We run lobby machines in offices, clinics and showrooms, and we pay for their repairs ourselves.
We need a reception robot with a 27-inch portrait touch display and a smaller screen as its face, to greet visitors, answer questions and lead them to the right door.

1. We will take 200 a year, at a middle price.
2. It must fit in 600 × 600 mm on the floor, stay below 1,500 mm high, and turn on the spot inside a 700 mm circle.
3. Two people must be able to lift it into a van: 50 kg at most.
4. The large display must lie between 400 and 1,150 mm above the floor, for seated and standing visitors. It must come off a VESA 100 mount.
5. It leads guests at 0.6 m/s or more on indoor floors, up 5 degree ramps, and over 8 mm sills taken rolling.
6. It runs six hours on a charge at an average of 72 W from 24 V, and is full again within eight hours.
7. It charges itself at our existing docks. Their two contacts sit 46 mm above the floor, 72 mm apart, with a coded infrared beacon between them, and give up to 29.4 V and 5 A.
8. It stops for people, obstacles and stair edges. Standing staff can reach an emergency stop.
9. Switched off or flat, it must not run away on a ramp, and staff must be able to wheel it by hand.
10. It hears a visitor from any side.
11. It should look friendly, with a head and arms. The arms need not move, but a child will hang on one: 200 N at its tip.
12. One technician changes the battery in ten minutes with hand tools, leaving the screens in place.

The maker is a robot builder with machining, sheet metal, welding, printing and assembly, and the usual suppliers of castings, stampings, forgings, plastics, extrusions, rubber, electronics and finishes.

# The design

**What the lobby does to the robot**

I budget 40 kg, or 392 N. A 5 degree ramp takes 34 N, rolling about 8 N, and starting at 0.5 m/s² another 20 N: 62 N in all.

The frame's worst case is a person pushing the head until the robot tips, so I size the frame for 60 N there. A child on an arm is the other case.

**Keeping the drive wheels on the floor**

Two driven wheels near the middle let the robot turn on the spot. Four swivel casters carry the corners. With rigid drive wheels, the wheels ahead and behind would bridge the foot of a ramp: the foremost wheel rises 178 × tan 5° = 15.6 mm, which lifts the axle 8 mm clear. Springing the casters instead would let a tall screen sway.

So each wheel slides, 10 mm down and 10 mm up. A trailing arm would be simpler, but 4 N m of motor torque on a 100 mm arm shifts the tyre's load by 40 N. I use upright slides, each with two ball bushes on 12 mm shafts. A 2 N/mm spring, compressed 37 mm, gives 74 N. The wheel group adds about 26 N of weight, so each tyre carries 100 N.

The display overhangs the front, where a swivel caster needs 43 mm of sweep and has about 28 mm. A fixed omni wheel fits there. It moves the front support from 108 to 181 mm ahead of the mass centre, and raises the tipping push at the head's top from about 32 to 53 N.

**Motors in the hubs**

The 62 N needs 62 × 0.07 / 2 = 2.2 N m per wheel. The hub motors give 4 N m rated and 10 N m peak. At friction 0.4 a tyre slips at 2.8 N m, so grip is the limit. At 600 degrees a second, a 140 mm tyre runs at 0.73 m/s.

Geared motors would hold better on a slope, but two of about 150 mm would fill the 312 mm between the tyres, where the chassis board and the front of the battery go.

Each wheel turns on two 6002 bearings. With the whole robot on one wheel, the C45 axle sees 400 N × 32 mm / 246 mm³ = 52 MPa at its clamp. Hub shells and covers are turned, since 400 of each a year do not repay a casting die. The carriers are milled aluminium.

**A steel mast inside a loose skin**

A load-bearing shell would save the mast, but opening its back for the battery would remove a structural wall. I stack a 6 mm steel base plate, a 4 mm deck and a 3 mm deck on posts. A welded mast of 40 × 60 × 2 mm box section stands on top. The base plate weighs some 7 kg, which helps low down.

The head push gives 60 × 1.10 = 66 N m at the mast's foot, and the display about 12 more. Over 6,140 mm³ that is 13 MPa. Plates are laser-cut, so their many holes cost little.

The lidar sits between the decks and looks through a 21 mm slot, with about 245 degrees free.

**Screens, neck and arms**

The display weighs about 6 kg and hangs 0.21 m ahead of the mast. Fixing it to the front panel would put that moment into 3 mm ABS. Instead, two 3 mm steel brackets pass through the panel to the mast and carry the VESA 100 pattern. The display leans 15 degrees and spans 442 to 1,037 mm. Its frame is mitred aluminium extrusion on a 3 mm pan.

The display's back cover is formed in one and cut into two halves. A single cover would have to be slid over the brackets, and the display would then come off the mast with them. Each half lifts 2.5 mm, over screw heads 1.7 mm high and with 4.5 mm free behind it, and slides out sideways. That bares the four VESA screws and the plugs, with about 75 mm behind the upper screws for a key. The halves go on after the display is on the mast and its leads are plugged in.

A turning neck would need a motor and flexing leads. The robot already turns on the spot, so the neck is a fixed, hollow aluminium post.

Each arm is printed nylon, bonded to a 25 mm square steel tube that enters a 30 mm tube welded to the mast. The shell has a larger opening and carries nothing. At the mast, 200 N × 102 mm / 1,815 mm³ is 11 MPa of bending, with 17.6 N m of twist.

**Skins for 200 a year**

Injection tools for shells almost 0.9 m long would not pay back at this volume. Vacuum forming needs only one-sided moulds, so the large skins are 3 mm ABS, trimmed on a router. It cannot make bosses, so nylon lugs are printed and bonded in.

The head and shoulder cap need bosses, ribs and tubes on their inner faces, and are small enough to mould.

**Edges, people and stopping**

Six drop sensors look outward under the rim and see an edge at least 95 mm before a front caster meets it. At friction 0.3 the tyres brake with 60 N, but down a 5 degree ramp the weight takes 34 N of that and leaves 26 N, or 0.65 m/s². From 0.45 m/s the robot would need 174 mm there, so the controller holds it to 0.3 m/s: 69 mm, plus 12 mm for 40 ms of delay, is 81 mm. By then the omni wheel, which stands further forward, may hang over the edge, and the front casters hold the robot. The robot goes faster only forward, over floor that its depth camera has seen.

A contact strip covers 312 degrees of the base. The emergency stop is 835 mm up the back. Six microphones ring the neck.

**Energy and parking**

Six hours at 72 W is 432 Wh. A 24 V, 20 Ah pack would hold 480 Wh when new, but only 384 Wh at 80% capacity. Six hours then take 432 / 24 / 0.8 = 22.5 Ah, so I use 25 Ah. Its 35 cells of 5 Ah, 21.7 mm thick and 70 mm long, stand five by seven in 109 × 152 mm of a 120 × 186 × 75 mm case. Two nickel-plated brass contacts match the dock, and two sonars and an infrared receiver guide the robot in.

There is no holding brake. At rest, relays short the motor phases, which damps the wheels without power. A key switch opens the shorts for wheeling by hand and keeps the drives cut.

**Leads**

Motor leads leave through the hollow axles in slack loops, because the wheels slide. One trunk climbs through both decks and the mast. Head leads continue through the neck's 25 mm bore. The rear cover's leads share one plug, with a loop that lets the cover come back before it is unplugged. The chassis board's two-pole plugs all differ, so that none can be swapped.

**Building and opening it**

Casters, posts and shafts go on the base plate, then the wheels, springs and band. The lidar deck is pressed down onto the springs, and the guide shafts are tightened last, so that they line up. Mast, neck, front panels, display and head follow. The side shells slide under the front panels, and the arms go in through them.

For a battery change, three screws and a plug free the rear cover, and two more screws free a gate. The battery slides out backward.

**Check against the brief**

- Volume and price: processes chosen for 200 a year; not costed. The parts have to be priced before release, and the buyer asked what a middle price is.
- Floor size: met, 517 mm wide and 533 mm deep, of 600 each way.
- Height: met, 1,331 mm of 1,500.
- Turning circle: met, 614 mm of 700, set by the display's lower corners.
- Mass: 40 kg estimated against 50; to be weighed.
- Display height: met, 442 to 1,037 mm, within 400 to 1,150.
- VESA 100: met; the back cover's halves come off sideways, and four M4 screws then free the display from its brackets in place.
- Speed: 0.73 m/s at the motors' rated speed; to be tested.
- Ramp: the foot uses 8 of 10 mm of droop; to be tested. At friction 0.3 the tyres give 60 N of the 62, so there it must start more gently than 0.5 m/s².
- Sills: to be tested, rolling only. I do not expect it to climb one from rest.
- Six hours: 600 Wh when new, and 480 Wh at 80% capacity, against 432; to be tested.
- Recharge: about 6.3 hours estimated, with the screens off; to be tested.
- Dock: contact positions met, 46 mm high and 2 × 257.5 × sin 8° = 72 mm apart; docking to be tested.
- Stopping: not met for people, as the contact strip has no overtravel, so it ends a push but does not soften a blow; the rest is to be tested. At an edge down a 5 degree ramp the robot uses 81 of 95 mm, which is thin: below friction 0.28 it would not stop in time. Standing staff behind the robot can reach the stop button, 835 mm up, but it is only on the back.
- Parking: not met, as it does not hold still. I estimate a creep of 0.06 m/s on 5 degrees; to be tested.
- Wheeling by hand: met, with the key, by a push of about 8 N on the level and 34 + 8 = 42 N up a 5 degree ramp. But the turned key leaves nothing to hold the robot on that ramp.
- Hearing: to be tested.
- Friendly look: head, face and two fixed arms are there; how they strike visitors has to be tried.
- Child on an arm: 11 MPa of bending in steel that yields at 235; the nylon, the bond and the mast's wall are to be tested, and so is tipping.
- Battery change: five screws and the plugs; to be timed.

The main weakness is tipping. About 53 N at the head's top overturns it forward against a sill, and sideways I estimate only 43 N there. A lower robot would resist more, but it would lose the display height. A wider one would too, but the 600 mm limit leaves only 41 mm at each side.

None of this is in the model that follows yet, and all of it holds up the release:

1. Spread the supports to 0.2 × 1,331 = 266 mm from the mass centre all round, to stand the usual test push of a fifth of the weight, 78 N. Swivel casters would then swing past the 600 mm limit, so omni wheels must ring the base; droop, edge sensing and frame must be reworked, and it must be checked that band and softer strip fit in the 300 − 266 − 25 = 9 mm left ahead of 50 mm wheels.
2. Give each wheel a spring-applied brake above 34 × 0.07 / 2 = 1.2 N m and a hand release that closes when let go; room has to be found.
3. Fit a softer strip; its overtravel and the speed near people have to be worked out.
4. Measure the tyres' friction on the buyer's ramps and lower the downhill speed to suit, and add a second stop button within reach from the front.

design.py (build123d, millimetres) builds the pieces and their assembly, and ends with product, the parts list, where each made piece names the folder of its shop programs. Its other words: bodies: what moves as one, the first standing still; joins: how the copies of a body hold; joints: a tree, each at 0 in the pose drawn; stops: copies that meet at the end of a range; rolls: how it runs on the floor; springs: their two ends; cables: drawn only; order: each copy with the way it comes from, and how far; show: about six seconds of the product at work; along: threaded on before the wire is fixed; yearly: how many are made in a year; spec: the ratings, loads, sizes and flows of such a product; drives: what moves each axis; tolerances: datums, sizes and fits that matter, by piece. Part 1 of 4:

FILE: design.py
"""Reception robot: two hub-motor wheels on sprung slides, four casters and a nose wheel, a steel mast in formed ABS shells, a 27 inch display and a tablet head."""

import math
from bisect import bisect
from functools import cache

from build123d import *


# ---------------------------------------------------------------- sizes: the skin
WALL = 3  # formed ABS
SEAM = 1
BOND = 0.1  # glue line
EDGE_BREAK = 0.4  # chamfer on the cut edges of plates that a hand meets
BASE_R, BAND_LOW, BAND_TOP = 257, 25, 74  # the band's height above the floor, with the wheels under it
BAND_DRAFT = 3
BUMPER_T, BUMPER_END = 3, 156  # a contact strip is the band's face, round to that angle from straight ahead
BUMPER_LEAD_D, BUMPER_LEAD_Z = 8, 50  # the hole behind the strip that passes its plug
SKIN_LOW, SKIN_TOP = BAND_TOP + SEAM, 948
KNEE_R, KNEE_Z, FLARE_R, SHOULDER_R = 100, 300, 420, 109  # cone and column meet at the knee, blended by the flare
FRONT_FULL, FRONT_SWEEP = 0.92, 1.2  # the flattened front: its distance and its radius, in parts of the round's radius
FRONT_SEAM = [(60, 162), (199, 109), (260, 95), (320, 82), (380, 72), (450, 65), (520, 60), (620, 58), (970, 58)]  # height, distance ahead of the axis
LAP_IN, LAP_OUT = 3.5, 6  # the front panels' edges lie so far inside and ahead of that line
LAP, LAP_GAP, LAP_WAY = 5, 0.5, (12, 10)  # the side shells run on under the front panels, and slide in by that way
SLOT_LOW, SLOT_TOP, SLOT_END, SLOT_CORNER = 199, 220, 27, 3.5
REAR_HALF = 65  # half the width of the rear cover, behind which the battery slides out
SPINE_Y, SPINE_W, SPINE_LOW, SPINE_TOP, SPINE_DRAFT = 111, 56, 440, 934, 15  # flat raised strip on the rear cover
STOP_Z, FAN_Z, RELEASE_Z, SWITCH_Z, INLET_Z, SOCKET_Z = 835, 770, 712, 670, 535, 475  # on the spine
STOP_HOLE, SWITCH_HOLE, SOCKET_HOLE = 22.3, 19.2, 16.2  # standard panel cut-outs
VENT_L, VENT_W, VENT_PITCH, FAN_PITCH, FAN_T, SCREW_WELL = 24, 4, 8, 32, 10, 9
PORT_Z, PORT_D, PORT_CLEAR, PORT_PROUD, PORT_TILT, PORT_EDGE, PORT_SUNK = 341, 46, 33, 4, 12, 1.5, 0.5
PORT_HOLE, PORT_DEEP, PORT_SCREWS, PORT_SCREWS_V = 40, 28, 30, -4
CHAMBER_D, CHAMBER_DEEP, BARRIER_W, PORT_TAPE = 29, 5, 3, 0.5  # behind the window, one chamber for the lamp and one for the lens
BARREL_D, BARREL_L, BARREL_PITCH, BARREL_PLAY = 8, 12, 14, 0.6  # the depth camera's lamp and lens
CAMERA_DOWN, CAMERA_UP, CAMERA_GAP = 22, 5.5, 2.7  # it looks down, from above the window's middle and so far behind it
CAP_TOP, CAP_R, CAP_KNEE, CAP_BLEND = 1003, 76, (106, 962), 40
FLIPPER_X, FLIPPER_Y, FLIPPER_Z, FLIPPER_SWING = 122, 4, 903, 25
FLIPPER_W, FLIPPER_T, FLIPPER_UP, FLIPPER_DOWN = 80, 22, 43, 212
FLIPPER_HUB, FLIPPER_WALL, FLIPPER_GAP, DRAIN_D, DRAIN_AT = 46, 2.2, 0.5, 14, 45
TENON_W, TENON_WALL, TENON_CORNER, TENON_PLAY, TENON_WAY = 25, 3, 5, 0.4, 29  # a square tube, bonded into the hub, passes the shell and enters a shoulder tube
TENON_IN, TENON_SCREW, TENON_OUT = 44, 52, 129  # from the middle plane

# ---------------------------------------------------------------- sizes: display, neck and head
DISPLAY_W, DISPLAY_H, DISPLAY_T, DISPLAY_LEAN, DISPLAY_Y, DISPLAY_Z = 354, 616, 17, 15, -276, 442
BAR_WALL, GLASS_T, GLASS_GAP = 3, 2, 1
LCD_T, TAPE_T, LEDGE_W, LEDGE_T, PAN_T = 6, 1, 14, 5, 3
BAR_SCREW_IN, LONG_SCREWS, SHORT_SCREWS = 10.5, (-270, -90, 90, 270), (-110, 110)
VESA = 100  # VESA 100 mount, four M4
BACK_W, BACK_H, BACK_RIM, BACK_HIGH, BACK_WALL, BACK_DRAFT = 290, 450, 18, 26, 2.5, 20  # the display's back cover
SCALER_V, SCALER_PITCH, RIBBON_V = -122, (100, 60), -180
BRACKET_T, BRACKET_H, BRACKET_WIDE, BRACKET_BOLTS = 3, 124, 62, 90
COWL_W, COWL_H = 58, 130
NECK_D, NECK_Y = 58, 18
NECK_TOP, NECK_BORE, NECK_HOLLOW, NECK_HOLLOW_DEEP = 1085, 25, 42, 95
NECK_FLANGE, NECK_FLANGE_T, NECK_FOOT_PITCH, NECK_CIRCLE = 86, 6, (62, 36), 42
HEAD_W, HEAD_H, HEAD_T, HEAD_R, HEAD_RIM, HEAD_LEAN, HEAD_Y, HEAD_Z = 184, 288, 60, 38, 2, 14, -70, 1052
FACE_W, FACE_H, FACE_V = 135, 222, -6
FACE_EYES, FACE_EYES_V = [(49, 5), (19, 3), (-4, 5), (-31, 14), (-47, 5)], 123  # across, diameter: lamp, light sensor, lamp, camera, proximity sensor
EAR_L, EAR_W, EAR_V, EAR_PITCH, EAR_RIB_R, EAR_RIB_W, EAR_WAIST = 72, 34, 40, 44, 16, 2, 24
CHIN_VENT_D, CHIN_VENT_X, CHIN_VENT_DEPTH, CHIN_SCREW_X, CHIN_SCREW_DEPTH = 16, 38, 30, 52, 46
HEAD_WALL, HEAD_PLATE, FACE_TAPE, FACE_LCD = 3, 2.5, 0.5, (143, 232, 5)
MOULD_DRAFT, PIN_DRAFT, SHUT_OFF = 1, 0.6, 5
HEAD_SCREWS, YOKE_DEPTH, YOKE_X, YOKE_V, YOKE_T, YOKE_GAP, CAMERA_SCREWS = (162, 200), 40, 40, (-75, 10), 4, 48, 116
HEAD_RIB, RIB_ROOT, RIB_BLEND, RIB_DRAFT = 2.2, 0.8, 1, MOULD_DRAFT / 1.5
YOKE_BOSS, YOKE_RIB_TOP, YOKE_RIB_SLANT = 8, YOKE_DEPTH - 1.5, 15  # the slant takes the ribs past the speakers
MIC_CIRCLE, MIC_BOARD, MIC_SCREW_CIRCLE, MIC_Z, CAP_SCREWS, CAP_SPACER = 80, (62, 104), 84, CAP_TOP - 10, (120, 24), 45
GASKET_T, GASKET_SQUEEZE = 1.5, 0.5

# ---------------------------------------------------------------- sizes: wheels and suspension
TRACK, TYRE_D, TYRE_W, TYRE_EDGE, RIM_D = 354, 140, 42, 8, 116
AXLE_Y, AXLE_Z = -25, TYRE_D / 2  # under the centre of mass
BEARING_BORE, BEARING_D, BEARING_W, BEARING_RELIEF = 15, 32, 9, 27  # 6002-2RS
BEARING_SEAT, JOURNAL = BEARING_D - 0.02, BEARING_BORE - 0.01  # the outer rings turn with the wheel and are pressed in; the inner rings slide on
END_PLAY = 0.3  # the outboard bearing floats; shoulder and circlip hold the inboard one
HUB_IN, HUB_OUT, HUB_WALL, HUB_BOSS = -19, 15, 4, 42  # the room for the motor, from the tyre's middle
MAGNET_D, MAGNET_BORE, MAGNET_HALF, POLES = 104, 94, 11, 30
STATOR_D, STATOR_IN, STATOR_OUT, STATOR_BORE, TEETH = 93, -9, 11, 20, 27
COVER_CIRCLE, COVER_SCREWS, SPIGOT_H = 110, 6, 2
AXLE_END, AXLE_FLATS, FLAT_END, AXLE_BORE, LEAD_HOLE, LEAD_AT, COLLAR_D, COLLAR_T = -64, 12, -32, 8, 6, -15.5, 24, 3
CLIP_GROOVE, CLIP_W, CLIP_T = 14.3, 1.1, 1  # DIN 471, 15 x 1
KEY_W, KEY_L, KEY_DEEP = 6, 14, 3.5  # DIN 6885 A 6 x 6
KEY_SEAT, STATOR_SEAT = KEY_W - 0.02, STATOR_BORE - 0.04  # P9; room for retaining compound
SENSOR_FACE, SENSOR_SCREW_R, SENSOR_SCREW_ANGLE = -12.5, 24, 24
HALL_R, HALL_PITCH, HALL_BOARD, HALL_HALF_ANGLE, HALL_T = 47, 16, (19, 50), 38, 1
CARRIER_W, CARRIER_L, LEG_L = FLAT_END - AXLE_END, 116, 44
CARRIER_X, DROOP, BUMP = TRACK / 2 + AXLE_END + CARRIER_W / 2, 10, 10  # the wheel slides straight down and up, so that driving and braking leave its load as it is
GUIDE_D, GUIDE_PITCH, DROOP_WASHER = 12, 86, (24, 3)
BUSH_D, BUSH_L, BUSH_PLAY, BUSH_GROOVE, BUSH_GROOVE_W, BUSH_SPAN, BUSH_CLIP_T = 21, 57, 0.04, 20, 1.3, 46, 1.2  # LM12LUU, with two DIN 471 21 x 1.2
CLAMP_T, CLAMP_GAP, CLAMP_PITCH = 6, 0.3, (16, 30)
SPRING_D, SPRING_WIRE, SPRING_COILS, SPRING_FREE, SPRING_L = 25, 2.2, 10, 107, 70  # 2 N/mm, 74 N: each tyre carries 100 N, and 80 N in the deepest dip
SPRING_LOW, SPRING_POCKET, SEAT_SPIGOT, BUFFER = 100, 27, 18.5, (16, 20)
FRONT_CASTER, REAR_CASTER = (130, -148), (145, 144)  # as far out as they can swivel inside the band
NOSE_Y, NOSE_W, NOSE_PITCH, ROLLER_D, ROLLER_L, ROLLERS = -203, 26, (48, 24), 12, 21, 4  # an omni wheel under the display: it needs no room to swivel
CASTER_D, CASTER_W, CASTER_TRAIL, CASTER_PITCH, CASTER_PLATE_T = 50, 20, 18, (36, 48), 3.5

# ---------------------------------------------------------------- sizes: frame
PLATE_T, PLATE_R, FLANGE_R = 6, 245, 228
PLATE_TOP = BAND_TOP - WALL
PLATE_LOW = PLATE_TOP - PLATE_T
DECK_LOW, DECK_T, DECK_R = 183, 4, 165
DECK_TOP = DECK_LOW + DECK_T
FLOOR_T, FLOOR_DISH, DISH_R, DISH_Y, ROOF_T = 4, 1.5, 138, -50, 3
UPPER_LOW, UPPER_T, UPPER_R = SLOT_TOP + ROOF_T, 3, 146
POST_D, FOOT_W, FOOT_T, FOOT_PITCH = 16, 130, 6, 100
FOOT_LOW = UPPER_LOW + UPPER_T
MAST_W, MAST_D, MAST_WALL, MAST_CORNER, MAST_Y = 40, 60, 2, 4, NECK_Y
MAST_LOW, MAST_TOP, TOP_T = FOOT_LOW + FOOT_T, 939, 5
NECK_LOW = MAST_TOP + TOP_T
GUSSET_L, GUSSET_H, GUSSET_T = 30, 70, 4
CROSS_L, CROSS_H, CROSS_T, CROSS_TAPPED, CROSS_CLEAR = 100, 30, 5, 42, 30
FRONT_BARS, REAR_BARS = (390, 845), (600, 876)
STUB_W, STUB_WALL, STUB_CORNER, STUB_END, STUB_WAY = 30, 2, 4, 101, 12  # the shoulder tubes; a cap screw is driven through each
STUB_Y = MAST_Y - MAST_D / 2 + MAST_CORNER + STUB_W / 2
RIVET_FLANGE = 1.5
TRAY_Z, TRAY_W, TRAY_H, TRAY_T, TRAY_PITCH, COMPUTER_PITCH, VOICE_PITCH = 495, 100, 160, 2, (24, 146), (80, 120), 100
WAY_D, MAST_WAYS, TRUNK_WAY, REAR_WAY, LIDAR_WAY = 22, ((1, 340), (1, 640), (-1, 640)), (28, 44), (0, 108), (80, -92)  # for cables
BATTERY, BATTERY_Y, HOLDER_T, HOLDER_LIP, HOLDER_PLAY = (120, 186, 75), 94, 4, 20, 0.5
STRAP_T, STRAP_W, STRAP_Y, STRAP_PITCH = 1.5, 50, 60, (150, 30)
GATE_T, GATE_W, GATE_L, GATE_H, GATE_PITCH, GATE_NUT_Z, PAD_T, PAD_SQUEEZE = 2, 100, 32, 24, 80, 86, 3, 0.9
COVER_SOCKET = (35, 10, 24)  # Mini-Fit Jr, 2 x 8
BOARD, BOARD_Y, BOARD_POST = (180, 104, 1.6), -60, 12
BOARD_HOLES = [(x, y) for x in (-82, 0, 82) for y in (-47, 47)]
BOARD_PLUGS = {"battery": (-44, 44), "driver": (-43, -44), "dock": (-18, 46), "cover": (18, 44), "serial": (77, 34), "can": (57, -46), "computer": (19, 0), "navigator": (63, 22), "display": (19, -27),
               "left motor": (76, 10), "right motor": (-76, 10), "left link": (76, -35), "right link": (-76, -35), "sonar 1": (54, 48), "sonar 2": (63.5, 48), "beacon": (73, 48), "bumper": (51, 6),
               **{f"drop {k}": place for k, place in enumerate(((34, -47), (44, -47), (44.5, 48), (24, -47), (14, -47), (35, 48)), 1)}}
LINK_PITCH = (4.2, 5.5)  # Mini-Fit Jr, 2 x 3: one row to the driver, one to the brake release
HALL_PLUGS, MIC_PLUG = ((31, 0), (31.5, 18.5)), (36, 21)
DRIVER, DRIVER_Y, DRIVER_PITCH = (150, 80, 31), -156, (140, 56)
NAVIGATOR, NAVIGATOR_Y, NAVIGATOR_PITCH = (100, 80, 28), -88, (112, 50)
LIDAR_Y, LIDAR_D, LIDAR_PITCH, LIDAR_FLANGE, FLOOR_POST = -88, 70, (80, 30), 5, 12
SCREEN_HALF, SCREEN_Y, SCREEN_T = 62, -48, 2.5  # the slot's back wall
CONTACT_Z, CONTACT_ANGLE, CONTACT_D, CONTACT_T, CONTACT_STUD = 46, 8, 24, 3, 16
SONAR_ANGLE, SENSOR_PLAY = 18, 0.5  # the sonars flank the contacts, and the dock's beacon is received between them
LARGE_WASHER, WAVE_WASHER, GUARD_T = (18, 6.4, 1.6), (9, 4.3, 0.5), 1.5  # ISO 7093 M6, DIN 137 M4, wire of the fan's guard
PANEL_PARTS = {"Stop button": (22, 30, 9, 44), "Power switch": (19, 22, 2, 32), "Charging socket": (16, 20, 4, 18),
               "Rear sonar": (18, 22, 2, 20), "Dock receiver": (12, 16, 2, 18)}  # thread, collar, its height, length behind the panel
RELEASE_BODY, RELEASE_NECK, RELEASE_NUT = (30, 30, 46), 10, (22, 27, 5)  # its contact block; thread, across flats and height of its nut
NUT_M6, THIN_NUT_M6, TERMINAL_T, TERMINAL_L, TERMINAL_D = 5.2, 3, 0.8, 18, 4
LUG_R, SIDE_LUGS, FRONT_LUG = 234, (68, 158), (110, -194)
# The drop sensors hang low and look outward; their beams pass 6 or more under the band. They see an edge 95 or more before a front caster meets it, at any angle.
# From 0.3 m/s, with 40 ms of delay and at friction 0.3, the robot stops in 42 on the level and in 81 down a 5 degree ramp. It goes faster only forward, over floor that the depth camera has seen.
DROP_PLACES, DROP_AIM, DROP_PITCH = ((206, 22), (222, 58), (222, 152)), 60, 28  # radius and angle from straight ahead; angle from the vertical
DROP_POST, DROP_LENS, FRONT_WAY = 25, (5, 8), (86, -174)  # the standoffs' length; the lens lies so far out and down; the front pair's leads come down beside the driver
CLEAR = {2.5: 2.9, 3: 3.4, 4: 4.5, 5: 5.5, 6: 6.6, 8: 9}  # ISO 273 medium
CLINCH_HOLE = {3: 4.2, 4: 5.4}
RIVET_HOLE = {4: 6, 6: 9}
PILOT = {2.2: 1.7, 2.9: 2.3, 3.5: 2.8}  # for thread-forming screws


# ---------------------------------------------------------------- patterns and frames
UP = (Align.CENTER, Align.CENTER, Align.MIN)
DOWN = (Align.CENTER, Align.CENTER, Align.MAX)
SIDES = (1, -1)  # the robot's left is +x


def sin(angle):
    return math.sin(math.radians(angle))


def cos(angle):
    return math.cos(math.radians(angle))


def tan(angle):
    return math.tan(math.radians(angle))


def grid(pitch, x=0, y=0):
    """Four corners of a rectangle."""
    return [(x + i * pitch[0] / 2, y + j * pitch[1] / 2) for i in SIDES for j in SIDES]


def ring(d, count, start=0):
    return [(d / 2 * cos(start + 360 * k / count), d / 2 * sin(start + 360 * k / count)) for k in range(count)]


def bearing_at(r, angle):
    """A place at that angle from straight ahead."""
    return r * sin(angle), -r * cos(angle)


def facing(at, way, across=None):
    """A frame whose z points that way."""
    return Location(Plane(origin=at, x_dir=across, z_dir=way))


def leaning(y, z, height, lean):
    """The middle of a screen's face: y runs up it, z into it."""
    return facing((0, y + height / 2 * sin(lean), z + height / 2 * cos(lean)), (0, cos(lean), -sin(lean)), (-1, 0, 0))


FLIP = Rot(180, 0, 0)
DISPLAY = leaning(DISPLAY_Y, DISPLAY_Z, DISPLAY_H, DISPLAY_LEAN)
HEAD = leaning(HEAD_Y, HEAD_Z, HEAD_H, HEAD_LEAN)
MOUNT_Z = (DISPLAY * Pos(0, 0, DISPLAY_T)).position.Z
CASTERS = [(s * x, y) for x, y in (FRONT_CASTER, REAR_CASTER) for s in SIDES]
CASTER_SCREWS = [p for x, y in CASTERS for p in grid(CASTER_PITCH, x, y)]
NOSE_SCREWS = grid(NOSE_PITCH, 0, NOSE_Y)
CARRIERS, BUSHES = [(s * CARRIER_X, AXLE_Y) for s in SIDES], [(0, s * GUIDE_PITCH / 2) for s in SIDES]
GUIDES = [(x, y + v) for x, y in CARRIERS for _, v in BUSHES]
DECK_POSTS = [(s * x, y) for s in SIDES for x, y in ((101, -68), (88, 100))]
SLOT_POSTS = grid((FOOT_PITCH, FOOT_PITCH), 0, MAST_Y)
BAND_SCREWS = [bearing_at(r, s * a) for s in SIDES for r, a in ((219, 12), (237, 95), (237, 128))]
SKIRT_LUGS = [s * a for s in SIDES for a in SIDE_LUGS]
LUG_SCREWS = [bearing_at(LUG_R, a) for a in SKIRT_LUGS] + [(s * FRONT_LUG[0], FRONT_LUG[1]) for s in SIDES]
DROPS = [Rot(0, 0, s * a) * Pos(0, -r) for s in SIDES for r, a in DROP_PLACES]
DROP_SCREWS = [tuple((p * Pos(s * DROP_PITCH / 2, 0)).position)[:2] for p in DROPS for s in SIDES]
DROP_PLUGS = [bearing_at(r - 5, s * a) for s in SIDES for r, a in DROP_PLACES]
DROP_WAYS = [(math.copysign(FRONT_WAY[0], x), FRONT_WAY[1]) if y < DRIVER_Y else (x, y) for x, y in DROP_PLUGS]
CHARGE_WAY = (78, 160)
REAR_WAY_D, CHARGE_WAY_D, LIDAR_WAY_D, DROP_WAY_D = 36, 25, 25, 14  # each passes its leads' plugs
FLOOR_SCREWS = [(s * x, y) for s in SIDES for x, y in ((150, -10), (72, -118))]
ROOF_SCREWS = [(s * x, y) for s in SIDES for x, y in ((128, -20), (60, -108))]
SCREEN_SCREWS = [(-108, 0), (0, -34), (108, 0)]
PAN_SCREWS = [(s * (DISPLAY_W / 2 - BAR_SCREW_IN), v) for s in SIDES for v in LONG_SCREWS] + [(u, s * (DISPLAY_H / 2 - BAR_SCREW_IN)) for s in SIDES for u in SHORT_SCREWS]
BACK_SCREWS = [(s * (BACK_W / 2 - 7), v) for s in SIDES for v in (-180, 0, 180)] + grid((BACK_W / 2, BACK_H - 14))
MICS = ring(MIC_CIRCLE, 6)
MIC_SCREWS = ring(MIC_SCREW_CIRCLE, 3, 90)
SENSOR_SCREWS = [(SENSOR_SCREW_R * cos(a), SENSOR_SCREW_R * sin(a)) for a in (SENSOR_SCREW_ANGLE, -SENSOR_SCREW_ANGLE)]


def drill(places, d, z, depth=None):
    """Holes from the height z downward, in the piece that is being built."""
    with Locations(*[(x, y, z) for x, y in places]):
        Cylinder(d / 2, depth or 2000, align=DOWN, mode=Mode.SUBTRACT)


def bosses(places, d, root, tip):
    """Drafted bosses of tip diameter d, from the height root to the height tip, in the piece that is being built."""
    high = abs(tip - root)
    with Locations(*[Pos(x, y, root) * (FLIP if tip < root else Location()) for x, y in places]):
        Cone(d / 2 + high * tan(MOULD_DRAFT), d / 2, high, align=UP)


def cored(places, d, floor, mouth):
    """Drafted pilot holes of mean diameter d, from the height floor to the height mouth, in the piece that is being built."""
    deep = abs(mouth - floor)
    more = deep / 2 * tan(PIN_DRAFT)
    with Locations(*[Pos(x, y, floor) * (FLIP if mouth < floor else Location()) for x, y in places]):
        Cone(d / 2 - more, d / 2 + more, deep, align=UP, mode=Mode.SUBTRACT)


def pierce(places, d):
    """Round holes in the sketch that is being drawn."""
    with Locations(*places):
        Circle(d / 2, mode=Mode.SUBTRACT)


def open_edges(face):
    """The edges of a plate's face along its outline and its openings, without its round holes."""
    return [edge for edge in face.edges() if not edge.is_closed]


def turned(profile):
    """A solid of revolution about z, from its corners (radius, height)."""
    with BuildPart() as piece:
        with BuildSketch(Plane.XZ):
            Polygon(*profile, align=None)
        revolve(axis=Axis.Z)
    return piece.part


def above(places, z):
    """Seats for screws that go down from the height z."""
    return [Pos(x, y, z) for x, y in places]


def below(places, z):
    """Seats for screws that go up from the height z."""
    return [Pos(x, y, z) * FLIP for x, y in places]


def blind_hole(d, depth):
    """A drilled hole with its point, running down from z = 0."""
    return turned([(0, 0), (d / 2, 0), (d / 2, -depth), (0, -depth - d / 2 / tan(59))])


def tap(seats, d, pitch, thread):
    """Blind tapped holes in the piece that is being built, drilled three pitches deeper than their thread."""
    for seat in seats:
        add(blind_hole(round(d - pitch, 1), thread + 3 * pitch).moved(seat), mode=Mode.SUBTRACT)
    with Locations(*seats):
        Cylinder(d / 2, thread, align=DOWN, mode=Mode.SUBTRACT)


# ---------------------------------------------------------------- the skin
CONE = math.degrees(math.atan2(BASE_R - KNEE_R, KNEE_Z - SKIN_LOW))
COLUMN = math.degrees(math.atan2(SHOULDER_R - KNEE_R, SKIN_TOP - KNEE_Z))
FLARE_LEG = FLARE_R * tan((CONE + COLUMN) / 2)
FLARE_CENTRE = (KNEE_R + FLARE_LEG * sin(CONE) + FLARE_R * cos(CONE), KNEE_Z - FLARE_LEG * cos(CONE) + FLARE_R * sin(CONE))


def flare_ends(inset):
    return FLARE_CENTRE[1] - (FLARE_R + inset) * sin(CONE), FLARE_CENTRE[1] + (FLARE_R + inset) * sin(COLUMN)


def skin_radius(z, inset=0):
    """The radius of cone, flare and column, so far under the surface."""
    low, high = flare_ends(inset)
    if z < low:
        return KNEE_R + (KNEE_Z - z) * tan(CONE) - inset / cos(CONE)
    if z > high:
        return KNEE_R + (z - KNEE_Z) * tan(COLUMN) - inset / cos(COLUMN)
    return FLARE_CENTRE[0] - math.sqrt((FLARE_R + inset) ** 2 - (FLARE_CENTRE[1] - z) ** 2)


@cache
def round_skin(inset=0, past=0):
    """The round body from which side shells and rear cover are cut; past lengthens it at both ends."""
    low, high = flare_ends(inset)
    foot, a, b, c, top = [(skin_radius(z, inset), z) for z in (SKIN_LOW - past, low, KNEE_Z, high, SKIN_TOP + past)]
    with BuildPart() as body:
        with BuildSketch(Plane.XZ.rotated((0, 0, -90))):
            with BuildLine():
                Polyline(c, top, (0, top[1]), (0, foot[1]), foot, a)
                ThreePointArc(a, b, c)
            make_face()
        revolve(axis=Axis.Z)
    return body.part


def seam_ahead(z):
    """How far ahead of the axis the front seam runs: a smooth curve through FRONT_SEAM."""
    rates = [(b[1] - a[1]) / (b[0] - a[0]) for a, b in zip(FRONT_SEAM, FRONT_SEAM[1:])]
    slopes = [rates[0], *(2 * p * q / (p + q) if p * q > 0 else 0 for p, q in zip(rates, rates[1:])), rates[-1]]
    k = min(max(bisect([row[0] for row in FRONT_SEAM], z) - 1, 0), len(rates) - 1)
    (z0, a), (z1, b) = FRONT_SEAM[k], FRONT_SEAM[k + 1]
    h = z1 - z0
    t = (z - z0) / h
    return (1 + 2 * t) * (1 - t) ** 2 * a + t * (1 - t) ** 2 * h * slopes[k] + t * t * (3 - 2 * t) * b + t * t * (t - 1) * h * slopes[k + 1]


def front_edge(z):
    """Half the width of the front panels."""
    return math.sqrt(skin_radius(z) ** 2 - seam_ahead(z) ** 2) - LAP_IN


def front_arc(z, inset=0):
    """The centre (y) and the radius of the front panels' section, so far under the surface."""
    crown = FRONT_FULL * skin_radius(z)
    rise = crown - seam_ahead(z) - LAP_OUT
    radius = (front_edge(z) ** 2 + rise ** 2) / (2 * rise)
    slope = FRONT_FULL * (skin_radius(z + 0.5) - skin_radius(z - 0.5))
    return radius - crown, radius - inset * math.hypot(1, slope)


def heights(low, high, step=25):
    count = max(round((high - low) / step), 4)
    return [low + (high - low) * k / count for k in range(count + 1)]


LOWER_FRONT, UPPER_FRONT = (SKIN_LOW, SLOT_LOW), (SLOT_TOP, SKIN_TOP)
PANEL_BACK = FRONT_SEAM[-1][1] + LAP_OUT - 1  # the upper panel's edges end on this plane


@cache
def front_skin(span, inset=0, past=12):
    """The body from which a front panel is cut: a loft of half rounds."""
    sections = []
    for z in heights(span[0] - past, span[1] + past):
        y, r = front_arc(z, inset)
        sections.append(Wire([Edge.make_three_point_arc((-r, y, z), (0, y - r, z), (r, y, z)), Edge.make_line((r, y, z), (-r, y, z))]))
    return Solid.make_loft(sections)


UNDER_FRONT = WALL + LAP_GAP


@cache
def side_skin(inset=0, past=0):
    """The round body, flattened where the side shells turn in under the front panels."""
    sections = []
    for z in heights(SKIN_LOW - past - 5, SKIN_TOP + past + 5):
        y, r = front_arc(z, UNDER_FRONT + inset)
        sections.append(Wire.make_circle(r, Plane(origin=(0, y, z), x_dir=(0, 1, 0), z_dir=(0, 0, 1))))
    with BuildPart() as body:
        add(round_skin(inset, past))
        add(Solid.make_loft(sections), mode=Mode.INTERSECT)
    return body.part


def lap_ahead(z):
    """How far ahead of the axis the side shells end."""
    return seam_ahead(z) + LAP_OUT + LAP


def plan(r, inset=0):
    """The robot's plan: a round with a flattened front, blended into it."""
    front, blend = (FRONT_SWEEP - FRONT_FULL) * r, r / 2
    near, far = r - blend, FRONT_SWEEP * r - blend
    y = (near ** 2 - far ** 2 + front ** 2) / (2 * front)
    centre, behind = Vector(math.sqrt(near ** 2 - y ** 2), y), Vector(0, front)
    side, edge = centre.normalized() * (r - inset), behind + (centre - behind).normalized() * (FRONT_SWEEP * r - inset)
    across = lambda p: Vector(-p.X, p.Y)
    with BuildSketch() as outline:
        with BuildLine():
            ThreePointArc(side, (0, r - inset), across(side))
            RadiusArc(across(side), across(edge), inset - blend)
            ThreePointArc(across(edge), (0, inset - FRONT_FULL * r), edge)
            RadiusArc(edge, side, inset - blend)
        make_face()
    return outline.sketch


def tapered(low, high, rise, edge):
    """A drafted block between two outlines, with a rounded upper edge."""
    with BuildPart() as block:
        loft([low.face(), high.face().moved(Pos(0, 0, rise))], ruled=True)
        fillet(block.edges().group_by(Axis.Z)[-1], edge)
    return block.part


def rounded(w, h, r):
    with BuildSketch() as outline:
        RectangleRounded(w, h, r)
    return outline.sketch


def band_plan(z, inset):
    """The outline of the dark band at that height, so far under the bumper's face."""
    return plan(BASE_R, SEAM + inset / cos(BAND_DRAFT) - (BAND_TOP - z) * tan(BAND_DRAFT))


@cache
def band_skin(inset=0, past=0):
    low, high = BAND_LOW - past, BAND_TOP - inset
    return tapered(band_plan(low, BUMPER_T + inset), band_plan(high, BUMPER_T + inset), high - low, WALL + 2 - inset).moved(Pos(0, 0, low))


def band_seat(angle, z=CONTACT_Z):
    """A seat on the band, at that angle from straight behind."""
    r = BASE_R - SEAM - BUMPER_T / cos(BAND_DRAFT) + (BAND_TOP - z) * tan(BAND_DRAFT)
    return Rot(0, 0, angle) * facing((0, r, z), (0, cos(BAND_DRAFT), sin(BAND_DRAFT)), (1, 0, 0))


def inside_band(seat, width):
    """Where a washer or nut of that width bears on the band's hollow side."""
    return seat * Pos(0, 0, -WALL - width ** 2 / 8 / BASE_R) * FLIP


CONTACTS, SONARS, RECEIVER = [band_seat(s * CONTACT_ANGLE) for s in SIDES], [band_seat(-s * SONAR_ANGLE) for s in SIDES], band_seat(0)
BUMPER_LEAD = band_seat(DROP_PLACES[2][1] - 180, BUMPER_LEAD_Z)
BAND_HOLES = [*((seat, CLEAR[6]) for seat in CONTACTS), *((seat, PANEL_PARTS["Rear sonar"][0] + SENSOR_PLAY) for seat in SONARS), (RECEIVER, PANEL_PARTS["Dock receiver"][0] + SENSOR_PLAY),
              (BUMPER_LEAD, BUMPER_LEAD_D)]


@cache
def make_base_band():
    with BuildPart() as band:
        add(band_skin())
        add(band_skin(WALL, 5), mode=Mode.SUBTRACT)
        extrude(plan(FLANGE_R), BAND_TOP + 1, dir=(0, 0, 1), mode=Mode.SUBTRACT)  # leaves a flange that lies on the base plate
        drill(BAND_SCREWS + LUG_SCREWS, 5, BAND_TOP + 1, WALL + 2)
        for seat, d in BAND_HOLES:  # for the charging contacts, the rear sensors and the bumper's lead
            with Locations(seat):
                Cylinder(d / 2, 4 * WALL, mode=Mode.SUBTRACT)
    return band.part


@cache
def make_bumper_strip():
    """Bought by length, and drawn as it lies round the band."""
    with BuildPart() as strip:
        add(tapered(band_plan(BAND_LOW, 0), band_plan(BAND_TOP, 0), BAND_TOP - BAND_LOW, BUMPER_T - 1).moved(Pos(0, 0, BAND_LOW)))
        loft([band_plan(z, BUMPER_T).face().moved(Pos(0, 0, z)) for z in (BAND_LOW, BAND_TOP)], ruled=True, mode=Mode.SUBTRACT)
        with BuildSketch():  # leaves room for the contacts and the rear sensors
            Polygon((0, 0), *(bearing_at(2 * BASE_R, s * BUMPER_END) for s in SIDES), align=None)
        extrude(amount=BAND_TOP, dir=(0, 0, 1), mode=Mode.SUBTRACT)
    return strip.part


def side_outline():
    """A side shell seen along x, as (y, z): the edge of its lap, the lidar slot, and the way for the flipper's tenon."""
    with BuildSketch() as outline:
        with BuildLine():
            seam = Spline(*[(-lap_ahead(z), z) for z in heights(SKIN_LOW - 10, SKIN_TOP + 10)])
            Polyline(seam @ 1, (2 * BASE_R, SKIN_TOP + 10), (2 * BASE_R, SKIN_LOW - 10), seam @ 0)
        make_face()
        with Locations((SLOT_END, SLOT_LOW)):
            RectangleRounded(BASE_R, SLOT_TOP - SLOT_LOW, SLOT_CORNER, align=(Align.MAX, Align.MIN), mode=Mode.SUBTRACT)
        with Locations((STUB_Y, FLIPPER_Z)):
            RectangleRounded(TENON_WAY, TENON_WAY, STUB_CORNER, mode=Mode.SUBTRACT)
    return outline.sketch


@cache
def make_left_shell():
    with BuildPart() as shell:
        add(side_skin())
        add(side_skin(WALL, 5), mode=Mode.SUBTRACT)
        extrude(Plane.YZ.offset(REAR_HALF + SEAM / 2) * side_outline(), BASE_R, dir=(1, 0, 0), mode=Mode.INTERSECT)
    return shell.part


def mirrored(part):
    with BuildPart() as other:
        mirror(part, Plane.YZ)
    return other.part


@cache
def make_right_shell():
    return mirrored(make_left_shell())


def lower_front_edge():
    """The left edge of the lower front panel, from the band up to the slot and a little past both."""
    return [(front_edge(z), -seam_ahead(z) - LAP_OUT, z) for z in heights(SKIN_LOW - 12, SLOT_LOW + 12)]


@cache
def make_lower_front_panel():
    with BuildPart() as panel:
        with BuildSketch(Plane.XY.offset(SKIN_LOW)):
            with BuildLine():
                left, right = (Spline(*[(s * x, y) for x, y, _ in lower_front_edge()]) for s in SIDES)
                Polyline(left @ 0, (BASE_R, -BASE_R), (-BASE_R, -BASE_R), right @ 0)
                Line(left @ 1, right @ 1)
            make_face()
        extrude(amount=SLOT_LOW - SKIN_LOW, dir=(0, 0, 1))
        add(front_skin(LOWER_FRONT), mode=Mode.INTERSECT)
        add(front_skin(LOWER_FRONT, WALL), mode=Mode.SUBTRACT)
    return panel.part


def front_outline():
    """The upper front panel seen along y, as (x, z)."""
    edge = [(front_edge(z), z) for z in heights(*UPPER_FRONT)]
    with BuildSketch() as outline:
        with BuildLine():
            left = Spline(*edge)
            right = Spline(*[(-x, z) for x, z in edge])
            Line(left @ 0, right @ 0)
            Line(left @ 1, right @ 1)
        make_face()
        pierce([(0, PORT_Z)], PORT_HOLE)
        with Locations((0, MOUNT_Z)):  # for the display brackets
            RectangleRounded(COWL_W, COWL_H, 6, mode=Mode.SUBTRACT)
    return outline.sketch


@cache
def make_upper_front_panel():
    with BuildPart() as panel:
        extrude(Plane.XZ.offset(PANEL_BACK) * front_outline(), BASE_R, dir=(0, -1, 0))
        add(front_skin(UPPER_FRONT), mode=Mode.INTERSECT)
        add(front_skin(UPPER_FRONT, WALL), mode=Mode.SUBTRACT)
    return panel.part


@cache
def rear_skin(inset=0, past=0):
    """The round body with the flat spine that takes switches and vents."""
    rise, length = 20, SPINE_TOP - SPINE_LOW
    less = inset * tan(45 - SPINE_DRAFT / 2)
    more = rise * tan(SPINE_DRAFT) - less
    spine = tapered(rounded(SPINE_W + 2 * more, length + 2 * more, 16 + more), rounded(SPINE_W - 2 * less, length - 2 * less, 16 - less), rise, 2 * WALL - inset)
    with BuildPart() as body:
        add(round_skin(inset, past))
        add(spine.moved(facing((0, SPINE_Y - inset - rise, SPINE_LOW + length / 2), (0, 1, 0), (1, 0, 0))))
    return body.part


def rear_openings():
    """What is cut through the spine, as (x, z)."""
    with BuildSketch() as openings:
        for z, d in ((STOP_Z, STOP_HOLE), (RELEASE_Z, STOP_HOLE), (SWITCH_Z, SWITCH_HOLE), (SOCKET_Z, SOCKET_HOLE), *((z, SCREW_WELL) for z in REAR_BARS)):
            with Locations((0, z)):
                Circle(d / 2)
        with Locations((0, FAN_Z), (0, INLET_Z)):
            with GridLocations(0, VENT_PITCH, 1, 5):
                SlotOverall(VENT_L - 2, VENT_W)
        with Locations(*grid((FAN_PITCH, FAN_PITCH), 0, FAN_Z)):
            Circle(CLEAR[3] / 2)
    return openings.sketch


@cache
def make_rear_cover():
    with BuildPart() as cover:
        Box(2 * REAR_HALF - SEAM, 2 * BASE_R, 2 * SKIN_TOP, align=(Align.CENTER, Align.MIN, Align.MIN))
        add(rear_skin(), mode=Mode.INTERSECT)
        add(rear_skin(WALL, 5), mode=Mode.SUBTRACT)
        extrude(Plane.XZ * rear_openings(), BASE_R, dir=(0, 1, 0), mode=Mode.SUBTRACT)
        with Locations(facing((0, 0, GATE_NUT_Z), (0, 1, 0))):  # for the screw at its foot
            Cylinder(SCREW_WELL / 2, BASE_R, align=UP, mode=Mode.SUBTRACT)
    return cover.part


FLIPPER = Location((FLIPPER_X, FLIPPER_Y, FLIPPER_Z), (-FLIPPER_SWING, 0, 0))
TENON_Y = STUB_Y + STUB_W / 2 - STUB_WALL - TENON_W / 2  # its screw draws it against the shoulder tube's rear wall
TENONS = [facing((s * TENON_IN, TENON_Y, FLIPPER_Z), (s, 0, 0), (0, 1, 0)) for s in SIDES]
TENON_L, TENON_THREAD = TENON_OUT - TENON_IN, facing((TENON_W / 2, 0, TENON_SCREW - TENON_IN), (1, 0, 0))


def lens(inset):
    """A flipper's body: a drop of two half ellipses, pressed flat."""
    half = FLIPPER_W / 2 - 2 * inset
    with BuildPart() as drop:
        with BuildSketch(Plane.XZ):
            for length, way in ((FLIPPER_UP - 2 * inset, 1), (FLIPPER_DOWN - 8 * inset, -1)):
                with BuildSketch(mode=Mode.PRIVATE) as quarter:
                    Ellipse(half, length)
                    Rectangle(half, length, align=(Align.MIN, Align.MIN if way > 0 else Align.MAX), mode=Mode.INTERSECT)
                add(quarter.sketch)
        revolve(axis=Axis.Z)
    flat = (FLIPPER_T / 2 - inset) / half
    body = drop.part.solid().rotate(Axis.Z, 90).transform_geometry(Matrix([[flat, 0, 0, 0], [0, 1, 0, 0], [0, 0, 1, 0]]))
    return body.moved(FLIPPER)


@cache
def make_left_flipper():
    """Its load goes through hub and tenon into the mast; it stands clear of the shell."""
    hub = FLIPPER * Rot(0, -90, 0)
    with BuildPart() as hollow:
        add(lens(FLIPPER_WALL))
        with Locations(hub):  # the hub joins both skins
            Cylinder(FLIPPER_HUB / 2, 2 * FLIPPER_T, mode=Mode.SUBTRACT)
    with BuildPart() as flipper:
        add(lens(0))
        with Locations(hub):
            Cylinder(FLIPPER_HUB / 2, FLIPPER_T, align=UP)
        add(hollow.part, mode=Mode.SUBTRACT)
        with Locations(hub * Pos(-DRAIN_AT, 0)):  # lets the powder out
            Cylinder(DRAIN_D / 2, FLIPPER_T, align=UP, mode=Mode.SUBTRACT)
        add(round_skin(-FLIPPER_GAP), mode=Mode.SUBTRACT)
        with BuildSketch(Plane(TENONS[0])):  # for the tenon
            RectangleRounded(TENON_W + TENON_PLAY, TENON_W + TENON_PLAY, TENON_CORNER)
        extrude(amount=TENON_L, mode=Mode.SUBTRACT)
    return flipper.part


@cache
def make_right_flipper():
    return mirrored(make_left_flipper())


def box_section(w, h, wall, corner, length):
    with BuildPart() as section:
        with BuildSketch():
            RectangleRounded(w, h, corner)
            RectangleRounded(w - 2 * wall, h - 2 * wall, corner - wall, mode=Mode.SUBTRACT)
        extrude(amount=length)
    return section.part


@cache
def make_flipper_tenon():
    with BuildPart() as tenon:
        add(box_section(TENON_W, TENON_W, TENON_WALL, TENON_CORNER, TENON_L))
        with Locations(TENON_THREAD):  # M4
            Cylinder(2, 3 * TENON_WALL, mode=Mode.SUBTRACT)
    return tenon.part


def cap_skin(inset, edge):
    rows = ((SHOULDER_R, SKIN_TOP + SEAM - inset), CAP_KNEE, (CAP_R + 0.6 * inset, CAP_TOP - inset))
    with BuildPart() as body:
        loft([plan(r, 1.15 * inset).face().moved(Pos(0, 0, z)) for r, z in rows], ruled=True)
        fillet(body.edges().filter_by_position(Axis.Z, CAP_KNEE[1] - 1, CAP_KNEE[1] + 1), CAP_BLEND - inset)
        fillet(body.edges().group_by(Axis.Z)[-1], edge)
    return body.part


@cache
def make_shoulder_cap():
    under = CAP_TOP - HEAD_PLATE
    about_neck = lambda places: [(x, y + NECK_Y) for x, y in places]
    with BuildPart() as cap:
        add(cap_skin(0, 2))
        add(cap_skin(HEAD_PLATE, 1), mode=Mode.SUBTRACT)
        for places, d, low in ((grid(CAP_SCREWS), 7, NECK_LOW + CAP_SPACER), (MIC_SCREWS, 5, MIC_Z), (MICS, 6, MIC_Z + GASKET_T - GASKET_SQUEEZE)):  # legs, board bosses and sound tubes
            bosses(about_neck(places), d, under + 0.5, low)
        cored(about_neck(grid(CAP_SCREWS)), PILOT[3.5], under, NECK_LOW + CAP_SPACER)
        cored(about_neck(MIC_SCREWS), PILOT[2.2], under, MIC_Z)
        drill(about_neck(MICS), 2.5, CAP_TOP + 1)  # six microphone ports
        drill([(0, NECK_Y)], NECK_D + SEAM, CAP_TOP + 1)
    return cap.part


PORT_Y = -FRONT_FULL * skin_radius(PORT_Z)
PORT = facing((0, PORT_Y, PORT_Z), (0, -cos(PORT_TILT), sin(PORT_TILT)), (1, 0, 0))
PANE = PORT * Pos(0, 0, PORT_PROUD - PORT_SUNK - GLASS_T)  # the window's inner face
# The depth camera stands upright: it sees from 28 degrees above level down to the robot's own skirt, and the floor from 50 ahead of the band
PORT_CAMERA = facing((PANE * Pos(0, CAMERA_UP, -CAMERA_GAP)).position, (0, -cos(CAMERA_DOWN), -sin(CAMERA_DOWN)), (1, 0, 0)) * Pos(0, 0, -BARREL_L)
BARRELS, PORT_PILOTS = [(s * BARREL_PITCH / 2, 0) for s in SIDES], [(s * PORT_SCREWS / 2, PORT_SCREWS_V) for s in SIDES]


def chambers():
    with BuildSketch() as outline:
        Circle(CHAMBER_D / 2)
        Rectangle(BARRIER_W, CHAMBER_D, mode=Mode.SUBTRACT)
    return outline.sketch


@cache
def make_port_ring():
    with BuildPart() as bezel:
        with Locations(PORT * Pos(0, 0, PORT_PROUD)):
            Cylinder(PORT_D / 2, 3 * PORT_PROUD, align=DOWN)
        fillet(bezel.edges().filter_by(GeomType.CIRCLE).sort_by(Axis.Y)[0], PORT_EDGE)
        add(front_skin(UPPER_FRONT, -BOND), mode=Mode.SUBTRACT)
        with Locations(facing((0, PORT_Y + PORT_DEEP, PORT_Z), (0, 1, 0))):  # body for the camera
            Cylinder(PORT_HOLE / 2 - 0.2, PORT_DEEP + 5, align=DOWN)
        split(bisect_by=Plane(PORT_CAMERA))
        split(bisect_by=Plane(PORT).offset(PORT_PROUD), keep=Keep.BOTTOM)
        with Locations(PANE * Pos(0, 0, -PORT_TAPE)):
            Cylinder(PORT_CLEAR / 2 + 0.2, PORT_PROUD, align=UP, mode=Mode.SUBTRACT)
        extrude(Plane(PANE).offset(-PORT_TAPE) * chambers(), -CHAMBER_DEEP, mode=Mode.SUBTRACT)
        for places, d, deep in ((BARRELS, BARREL_D + BARREL_PLAY, BARREL_L), (PORT_PILOTS, PILOT[2.2], 6)):
            with Locations(*[PORT_CAMERA * Pos(*place) for place in places]):
                Cylinder(d / 2, deep, align=UP, mode=Mode.SUBTRACT)
    return bezel.part

@cache
def make_port_tape():
    """Bonds the window, and closes the barrier between lamp and lens up to it."""
    with BuildPart() as tape:
        with BuildSketch():
            Circle(PORT_CLEAR / 2)
            add(chambers(), mode=Mode.SUBTRACT)
        extrude(amount=PORT_TAPE)
    return tape.part


@cache
def make_port_window():
    with BuildPart() as window:
        Cylinder(PORT_CLEAR / 2, GLASS_T, align=UP)
    return window.part


def slot_plan(z):
    """What the slot's floor and roof cover at that height: the room inside the shells, ahead of the back wall."""
    y, r = front_arc(z, WALL + 0.8)
    with BuildSketch() as laps:  # room for the side shells to slide in
        with Locations((0, -lap_ahead(z) - 3)):
            Rectangle(2 * BASE_R, BASE_R, align=(Align.CENTER, Align.MIN))
        pierce([(0, y)], 2 * front_arc(z, UNDER_FRONT + WALL + 3.5)[1])
    with BuildSketch() as outline:
        Circle(skin_radius(z, WALL + 0.8))
        with Locations((0, y)):
            Circle(r, mode=Mode.INTERSECT)
        add(laps.sketch, mode=Mode.SUBTRACT)
        Polygon(*screen_line(-0.4), (2 * BASE_R, -BASE_R), (-2 * BASE_R, -BASE_R), align=None, mode=Mode.INTERSECT)
        fillet(outline.vertices().filter_by(lambda v: v.Y > 1), 2)
        pierce([(0, LIDAR_Y)], LIDAR_D + 2)
        with Locations((0, LIDAR_Y)):  # open to the back, so that floor and roof slide off the lidar
            Rectangle(LIDAR_D + 2, LIDAR_D, align=(Align.CENTER, Align.MIN), mode=Mode.SUBTRACT)
    return outline.sketch


def screen_line(back):
    """The slot's back wall in plan: two wings from behind the lidar to the ends of the slot."""
    slope = (SLOT_END - SCREEN_Y) / (skin_radius((SLOT_LOW + SLOT_TOP) / 2, WALL) - SCREEN_HALF)
    corner = SCREEN_HALF - back * (math.hypot(1, slope) - 1) / slope
    tip = (corner + BASE_R, SCREEN_Y + back + BASE_R * slope)
    return [(-tip[0], tip[1]), (-corner, SCREEN_Y + back), (corner, SCREEN_Y + back), tip]


@cache
def make_slot_floor():
    with BuildPart() as floor:
        with BuildSketch():
            add(slot_plan(SLOT_LOW))
            pierce(FLOOR_SCREWS, CLEAR[3])
        extrude(amount=FLOOR_T)
        drill([(0, DISH_Y)], 2 * DISH_R, FLOOR_T, FLOOR_DISH)
    return floor.part


@cache
def make_slot_roof():
    with BuildPart() as roof:
        with BuildSketch():
            add(slot_plan(UPPER_LOW))
            pierce(ROOF_SCREWS, CLEAR[3])
        extrude(amount=ROOF_T)
    return roof.part


@cache
def make_slot_wall():
    with BuildPart() as wall:
        with BuildSketch(Plane.XY.offset(DECK_TOP)):
            Polygon(*screen_line(0), *screen_line(SCREEN_T)[::-1], align=None)
        extrude(amount=UPPER_LOW - 0.5 - DECK_TOP, dir=(0, 0, 1))
        with BuildSketch(Plane.XY.offset(DECK_TOP)):  # three feet
            with Locations(*SCREEN_SCREWS):
                Circle(17)
            Polygon(*screen_line(1), (0, BASE_R), align=None, mode=Mode.INTERSECT)
            pierce(SCREEN_SCREWS, CLEAR[4])
        extrude(amount=4)
        add(round_skin(WALL + 0.6), mode=Mode.INTERSECT)
    return wall.part


# ---------------------------------------------------------------- lugs bonded into the shells
LUG_W, LUG_H, INSERT_D, INSERT_L = 28, 26, 5, 8
FRONT_BAR_FACE, REAR_BAR_FACE = MAST_Y - MAST_D / 2 - CROSS_T, MAST_Y + MAST_D / 2 + CROSS_T
LUG_FOOT, RIB_H, RIB_T, RIB_DEEP, RIB_FRONT = 6, 16, 4, 12, -42
GATE_Y = BATTERY_Y + BATTERY[1] / 2 + PAD_T - PAD_SQUEEZE + GATE_L / 2
GATE_BACK = facing((0, GATE_Y + GATE_L / 2, GATE_NUT_Z), (0, 1, 0), (1, 0, 0))


@cache
def make_skirt_lug():
    with BuildPart() as lug:
        with Locations((0, -LUG_R + 7, BAND_TOP)):
            Box(LUG_W, 22, LUG_H, align=(Align.CENTER, Align.MAX, Align.MIN))
        fillet(lug.edges().filter_by(Axis.Z).group_by(Axis.Y)[-1], 4)
        add(round_skin(WALL + BOND, 5), mode=Mode.INTERSECT)
        drill([(0, -LUG_R)], INSERT_D, BAND_TOP + INSERT_L + 4)
    return lug.part


@cache
def make_left_front_lug():
    with BuildPart() as lug:
        with Locations(Location((*FRONT_LUG, BAND_TOP), (0, 0, 21)) * Pos(0, 7)):
            Box(LUG_W, 20, LUG_H, align=(Align.CENTER, Align.MAX, Align.MIN))
        add(front_skin(LOWER_FRONT, WALL + BOND), mode=Mode.INTERSECT)
        drill([FRONT_LUG], INSERT_D, BAND_TOP + INSERT_L + 4)
    return lug.part


@cache
def make_right_front_lug():
    return mirrored(make_left_front_lug())


@cache
def make_cover_lug():
    """The rear cover's foot: it stands on the band, and is screwed from behind to the battery's gate."""
    with BuildPart() as lug:
        with Locations((0, GATE_BACK.position.Y, BAND_TOP)):
            Box(LUG_W, 30, LUG_H, align=(Align.CENTER, Align.MIN, Align.MIN))
        fillet(lug.edges().filter_by(Axis.Z).group_by(Axis.Y)[0], 4)
        add(round_skin(WALL + BOND, 5), mode=Mode.INTERSECT)
        with Locations(GATE_BACK * Pos(0, 0, LUG_FOOT)):
            Cylinder(SCREW_WELL / 2, 30, align=UP, mode=Mode.SUBTRACT)
            Cylinder(2.5, LUG_FOOT, align=DOWN, mode=Mode.SUBTRACT)
    return lug.part


@cache
def make_column_lug(z):
    """A rib round a side shell, from under the rear cover's edge to the lap, with an arm to a rear cross bar; turned over, it fits the other side. Its slot lets the shell grow."""
    r = skin_radius(z - RIB_H / 2, WALL + BOND / 2)
    with BuildPart() as lug:
        for deep, high in ((RIB_T, RIB_H), (RIB_DEEP, RIB_T)):
            with BuildSketch():
                Circle(r)
                Circle(r - deep, mode=Mode.SUBTRACT)
                with Locations((REAR_HALF - 10, RIB_FRONT)):
                    Rectangle(r, 2 * r, align=(Align.MIN, Align.MIN), mode=Mode.INTERSECT)
                with Locations((CROSS_TAPPED - 8, REAR_BAR_FACE)):
                    Rectangle(r, LUG_FOOT, align=(Align.MIN, Align.MIN))
                Circle(r, mode=Mode.INTERSECT)
            extrude(amount=high / 2, both=True)
        with BuildSketch():  # web
            Polygon((REAR_HALF - 10, r), (REAR_HALF - 10, REAR_BAR_FACE), (r, 0), (r, r), align=None)
            Circle(r - 1, mode=Mode.INTERSECT)
        extrude(amount=RIB_T / 2, both=True)
        with BuildSketch(Plane.XZ):
            with Locations((CROSS_TAPPED, 0)):
                SlotOverall(8, 5, rotation=90)
        extrude(amount=-REAR_BAR_FACE - LUG_FOOT, mode=Mode.SUBTRACT)
    return lug.part


@cache
def make_panel_lug(z):
    """A pad in the upper front panel, with two legs that stand on a front cross bar."""
    seats = [facing((s * CROSS_CLEAR, FRONT_BAR_FACE, z), (0, 1, 0)) for s in SIDES]
    with BuildPart() as lug:
        with Locations((0, -BASE_R / 2, z)):
            Box(2 * CROSS_CLEAR + 24, BASE_R - 100, LUG_H)
        add(front_skin(UPPER_FRONT, WALL + 4), mode=Mode.SUBTRACT)
        with Locations(*seats):
            Cylinder(6, BASE_R / 2, align=DOWN)
            Cylinder(INSERT_D / 2, INSERT_L + 4, align=DOWN, mode=Mode.SUBTRACT)
        add(front_skin(UPPER_FRONT, WALL + BOND), mode=Mode.INTERSECT)
    return lug.part


@cache
def make_cover_boss():
    """Stands between the rear cover and a cross bar; its screw lies deep in it."""
    length = SPINE_Y - WALL - REAR_BAR_FACE
    with BuildPart() as boss:
        Cylinder(7, length, align=UP)
        with Locations((0, 0, length)):
            Cylinder(14, 3, align=DOWN)
            CounterBoreHole(2.5, SCREW_WELL / 2, length - LUG_FOOT)
    return boss.part


# ---------------------------------------------------------------- the display; z runs from its face to its back
LEDGE_AT = GLASS_T + LCD_T + TAPE_T
PAN_AT = LEDGE_AT + LEDGE_T
GLASS_W, GLASS_H = DISPLAY_W - 2 * (BAR_WALL + GLASS_GAP), DISPLAY_H - 2 * (BAR_WALL + GLASS_GAP)
BAR_SECTION = [(0, 0), (BAR_WALL, 0), (BAR_WALL, LEDGE_AT), (BAR_WALL + LEDGE_W, LEDGE_AT), (BAR_WALL + LEDGE_W, PAN_AT), (BAR_WALL, PAN_AT), (BAR_WALL, DISPLAY_T), (0, DISPLAY_T)]
MITRE_GAP = 0.1


def frame_bar(length, screws):
    """A mitred length of the frame's profile, along x, its outer face on y = 0."""
    half = length / 2 - MITRE_GAP
    with BuildPart() as bar:
        with BuildSketch(Plane.YZ):
            Polygon(*BAR_SECTION, align=None)
        extrude(amount=half, both=True)
        with BuildSketch():
            Polygon((-half, 0), (half, 0), (0, half), align=None)
        extrude(amount=DISPLAY_T, mode=Mode.INTERSECT)
        drill([(x, BAR_SCREW_IN) for x in screws], 3, DISPLAY_T)  # M3
    return bar.part


@cache
def make_long_frame_bar():
    return frame_bar(DISPLAY_H, LONG_SCREWS)


@cache
def make_short_frame_bar():
    return frame_bar(DISPLAY_W, SHORT_SCREWS)


@cache
def make_display_pan():
    with BuildPart() as pan:
        with BuildSketch():
            RectangleRounded(DISPLAY_W - 2 * BAR_WALL - SEAM, DISPLAY_H - 2 * BAR_WALL - SEAM, 2)
            pierce(PAN_SCREWS, 3.6)
            pierce(grid((VESA, VESA)), CLINCH_HOLE[4])
            pierce(BACK_SCREWS + grid(SCALER_PITCH, 0, SCALER_V), CLINCH_HOLE[3])
            with Locations((0, RIBBON_V)):  # for the panel's ribbon
                SlotOverall(60, 20, mode=Mode.SUBTRACT)
        extrude(amount=PAN_T)
        chamfer(open_edges(pan.faces().sort_by(Axis.Z)[-1]), EDGE_BREAK)
    return pan.part


@cache
def make_display_tape():
    with BuildPart() as tape:
        with BuildSketch():
            RectangleRounded(GLASS_W, GLASS_H, 1)
            RectangleRounded(GLASS_W - 24, GLASS_H - 24, 2, mode=Mode.SUBTRACT)
        extrude(amount=TAPE_T)
    return tape.part


def slab(w, h, t, r):
    with BuildPart() as piece:
        extrude(rounded(w, h, r), t)
    return piece.part


@cache
def back_skin(inset, past=0):
    """The display's back cover as a solid: a low drafted dome on its rim."""
    rise = BACK_HIGH - BACK_WALL
    less = BACK_RIM + inset * tan(45 - BACK_DRAFT / 2)
    top = less + rise * tan(BACK_DRAFT)
    rim = BACK_WALL - inset
    dome = tapered(rounded(BACK_W - 2 * less, BACK_H - 2 * less, 50 - less), rounded(BACK_W - 2 * top, BACK_H - 2 * top, 50 - top), rise, 7 - inset)
    with BuildPart() as body:
        with Locations((0, 0, rim)):
            Box(BACK_W + 2 * past, BACK_H + 2 * past, rim + past, align=DOWN)
            add(dome)
        root = body.edges().filter_by_position(Axis.Z, rim - 0.01, rim + 0.01).filter_by(lambda e: abs(e.center().X) < BACK_W / 2 - 1 and abs(e.center().Y) < BACK_H / 2 - 1)
        fillet(root, 2 + inset)
    return body.part


def back_outline():
    with BuildSketch() as outline:
        RectangleRounded(BACK_W, BACK_H, 20)
        with Locations((0, (BACK_HIGH - BACK_WALL / 2) * tan(DISPLAY_LEAN))):  # for the brackets
            RectangleRounded(COWL_W + 2, COWL_H + 10, 6, mode=Mode.SUBTRACT)  # clears the cowl, so that each half can be lifted
        with Locations((0, 165), (0, -165)):  # vents
            with GridLocations(2 * VENT_PITCH, 0, 8, 1):
                SlotOverall(VENT_L, VENT_W, rotation=90, mode=Mode.SUBTRACT)
        pierce(BACK_SCREWS, 4)
    return outline.sketch


@cache
def make_right_display_back():
    """Half of the cover: it comes off sideways, past the brackets, with the display in place."""
    with BuildPart() as cover:
        extrude(back_outline(), BACK_HIGH + 1)
        add(back_skin(0, 5), mode=Mode.INTERSECT)
        add(back_skin(BACK_WALL, 10), mode=Mode.SUBTRACT)
        split(bisect_by=Plane.YZ.offset(SEAM / 2))
    return cover.part


@cache
def make_left_display_back():
    return mirrored(make_right_display_back())


def bent(line, t, r, width):
    """A strip bent along the corners (x, z) of its middle line, with inner radius r; it lies about y = 0."""
    with BuildPart() as strip:
        with BuildSketch(Plane.XZ):
            with BuildLine():
                FilletPolyline(*line, radius=r + t / 2)
            trace(line_width=t)
        extrude(amount=width / 2, both=True)
    return strip.part


BRACKET_X = MAST_W / 2 + RIVET_FLANGE
BRACKET_BOLT_PLACES = [(MAST_Y, MOUNT_Z + s * BRACKET_BOLTS / 2) for s in SIDES]
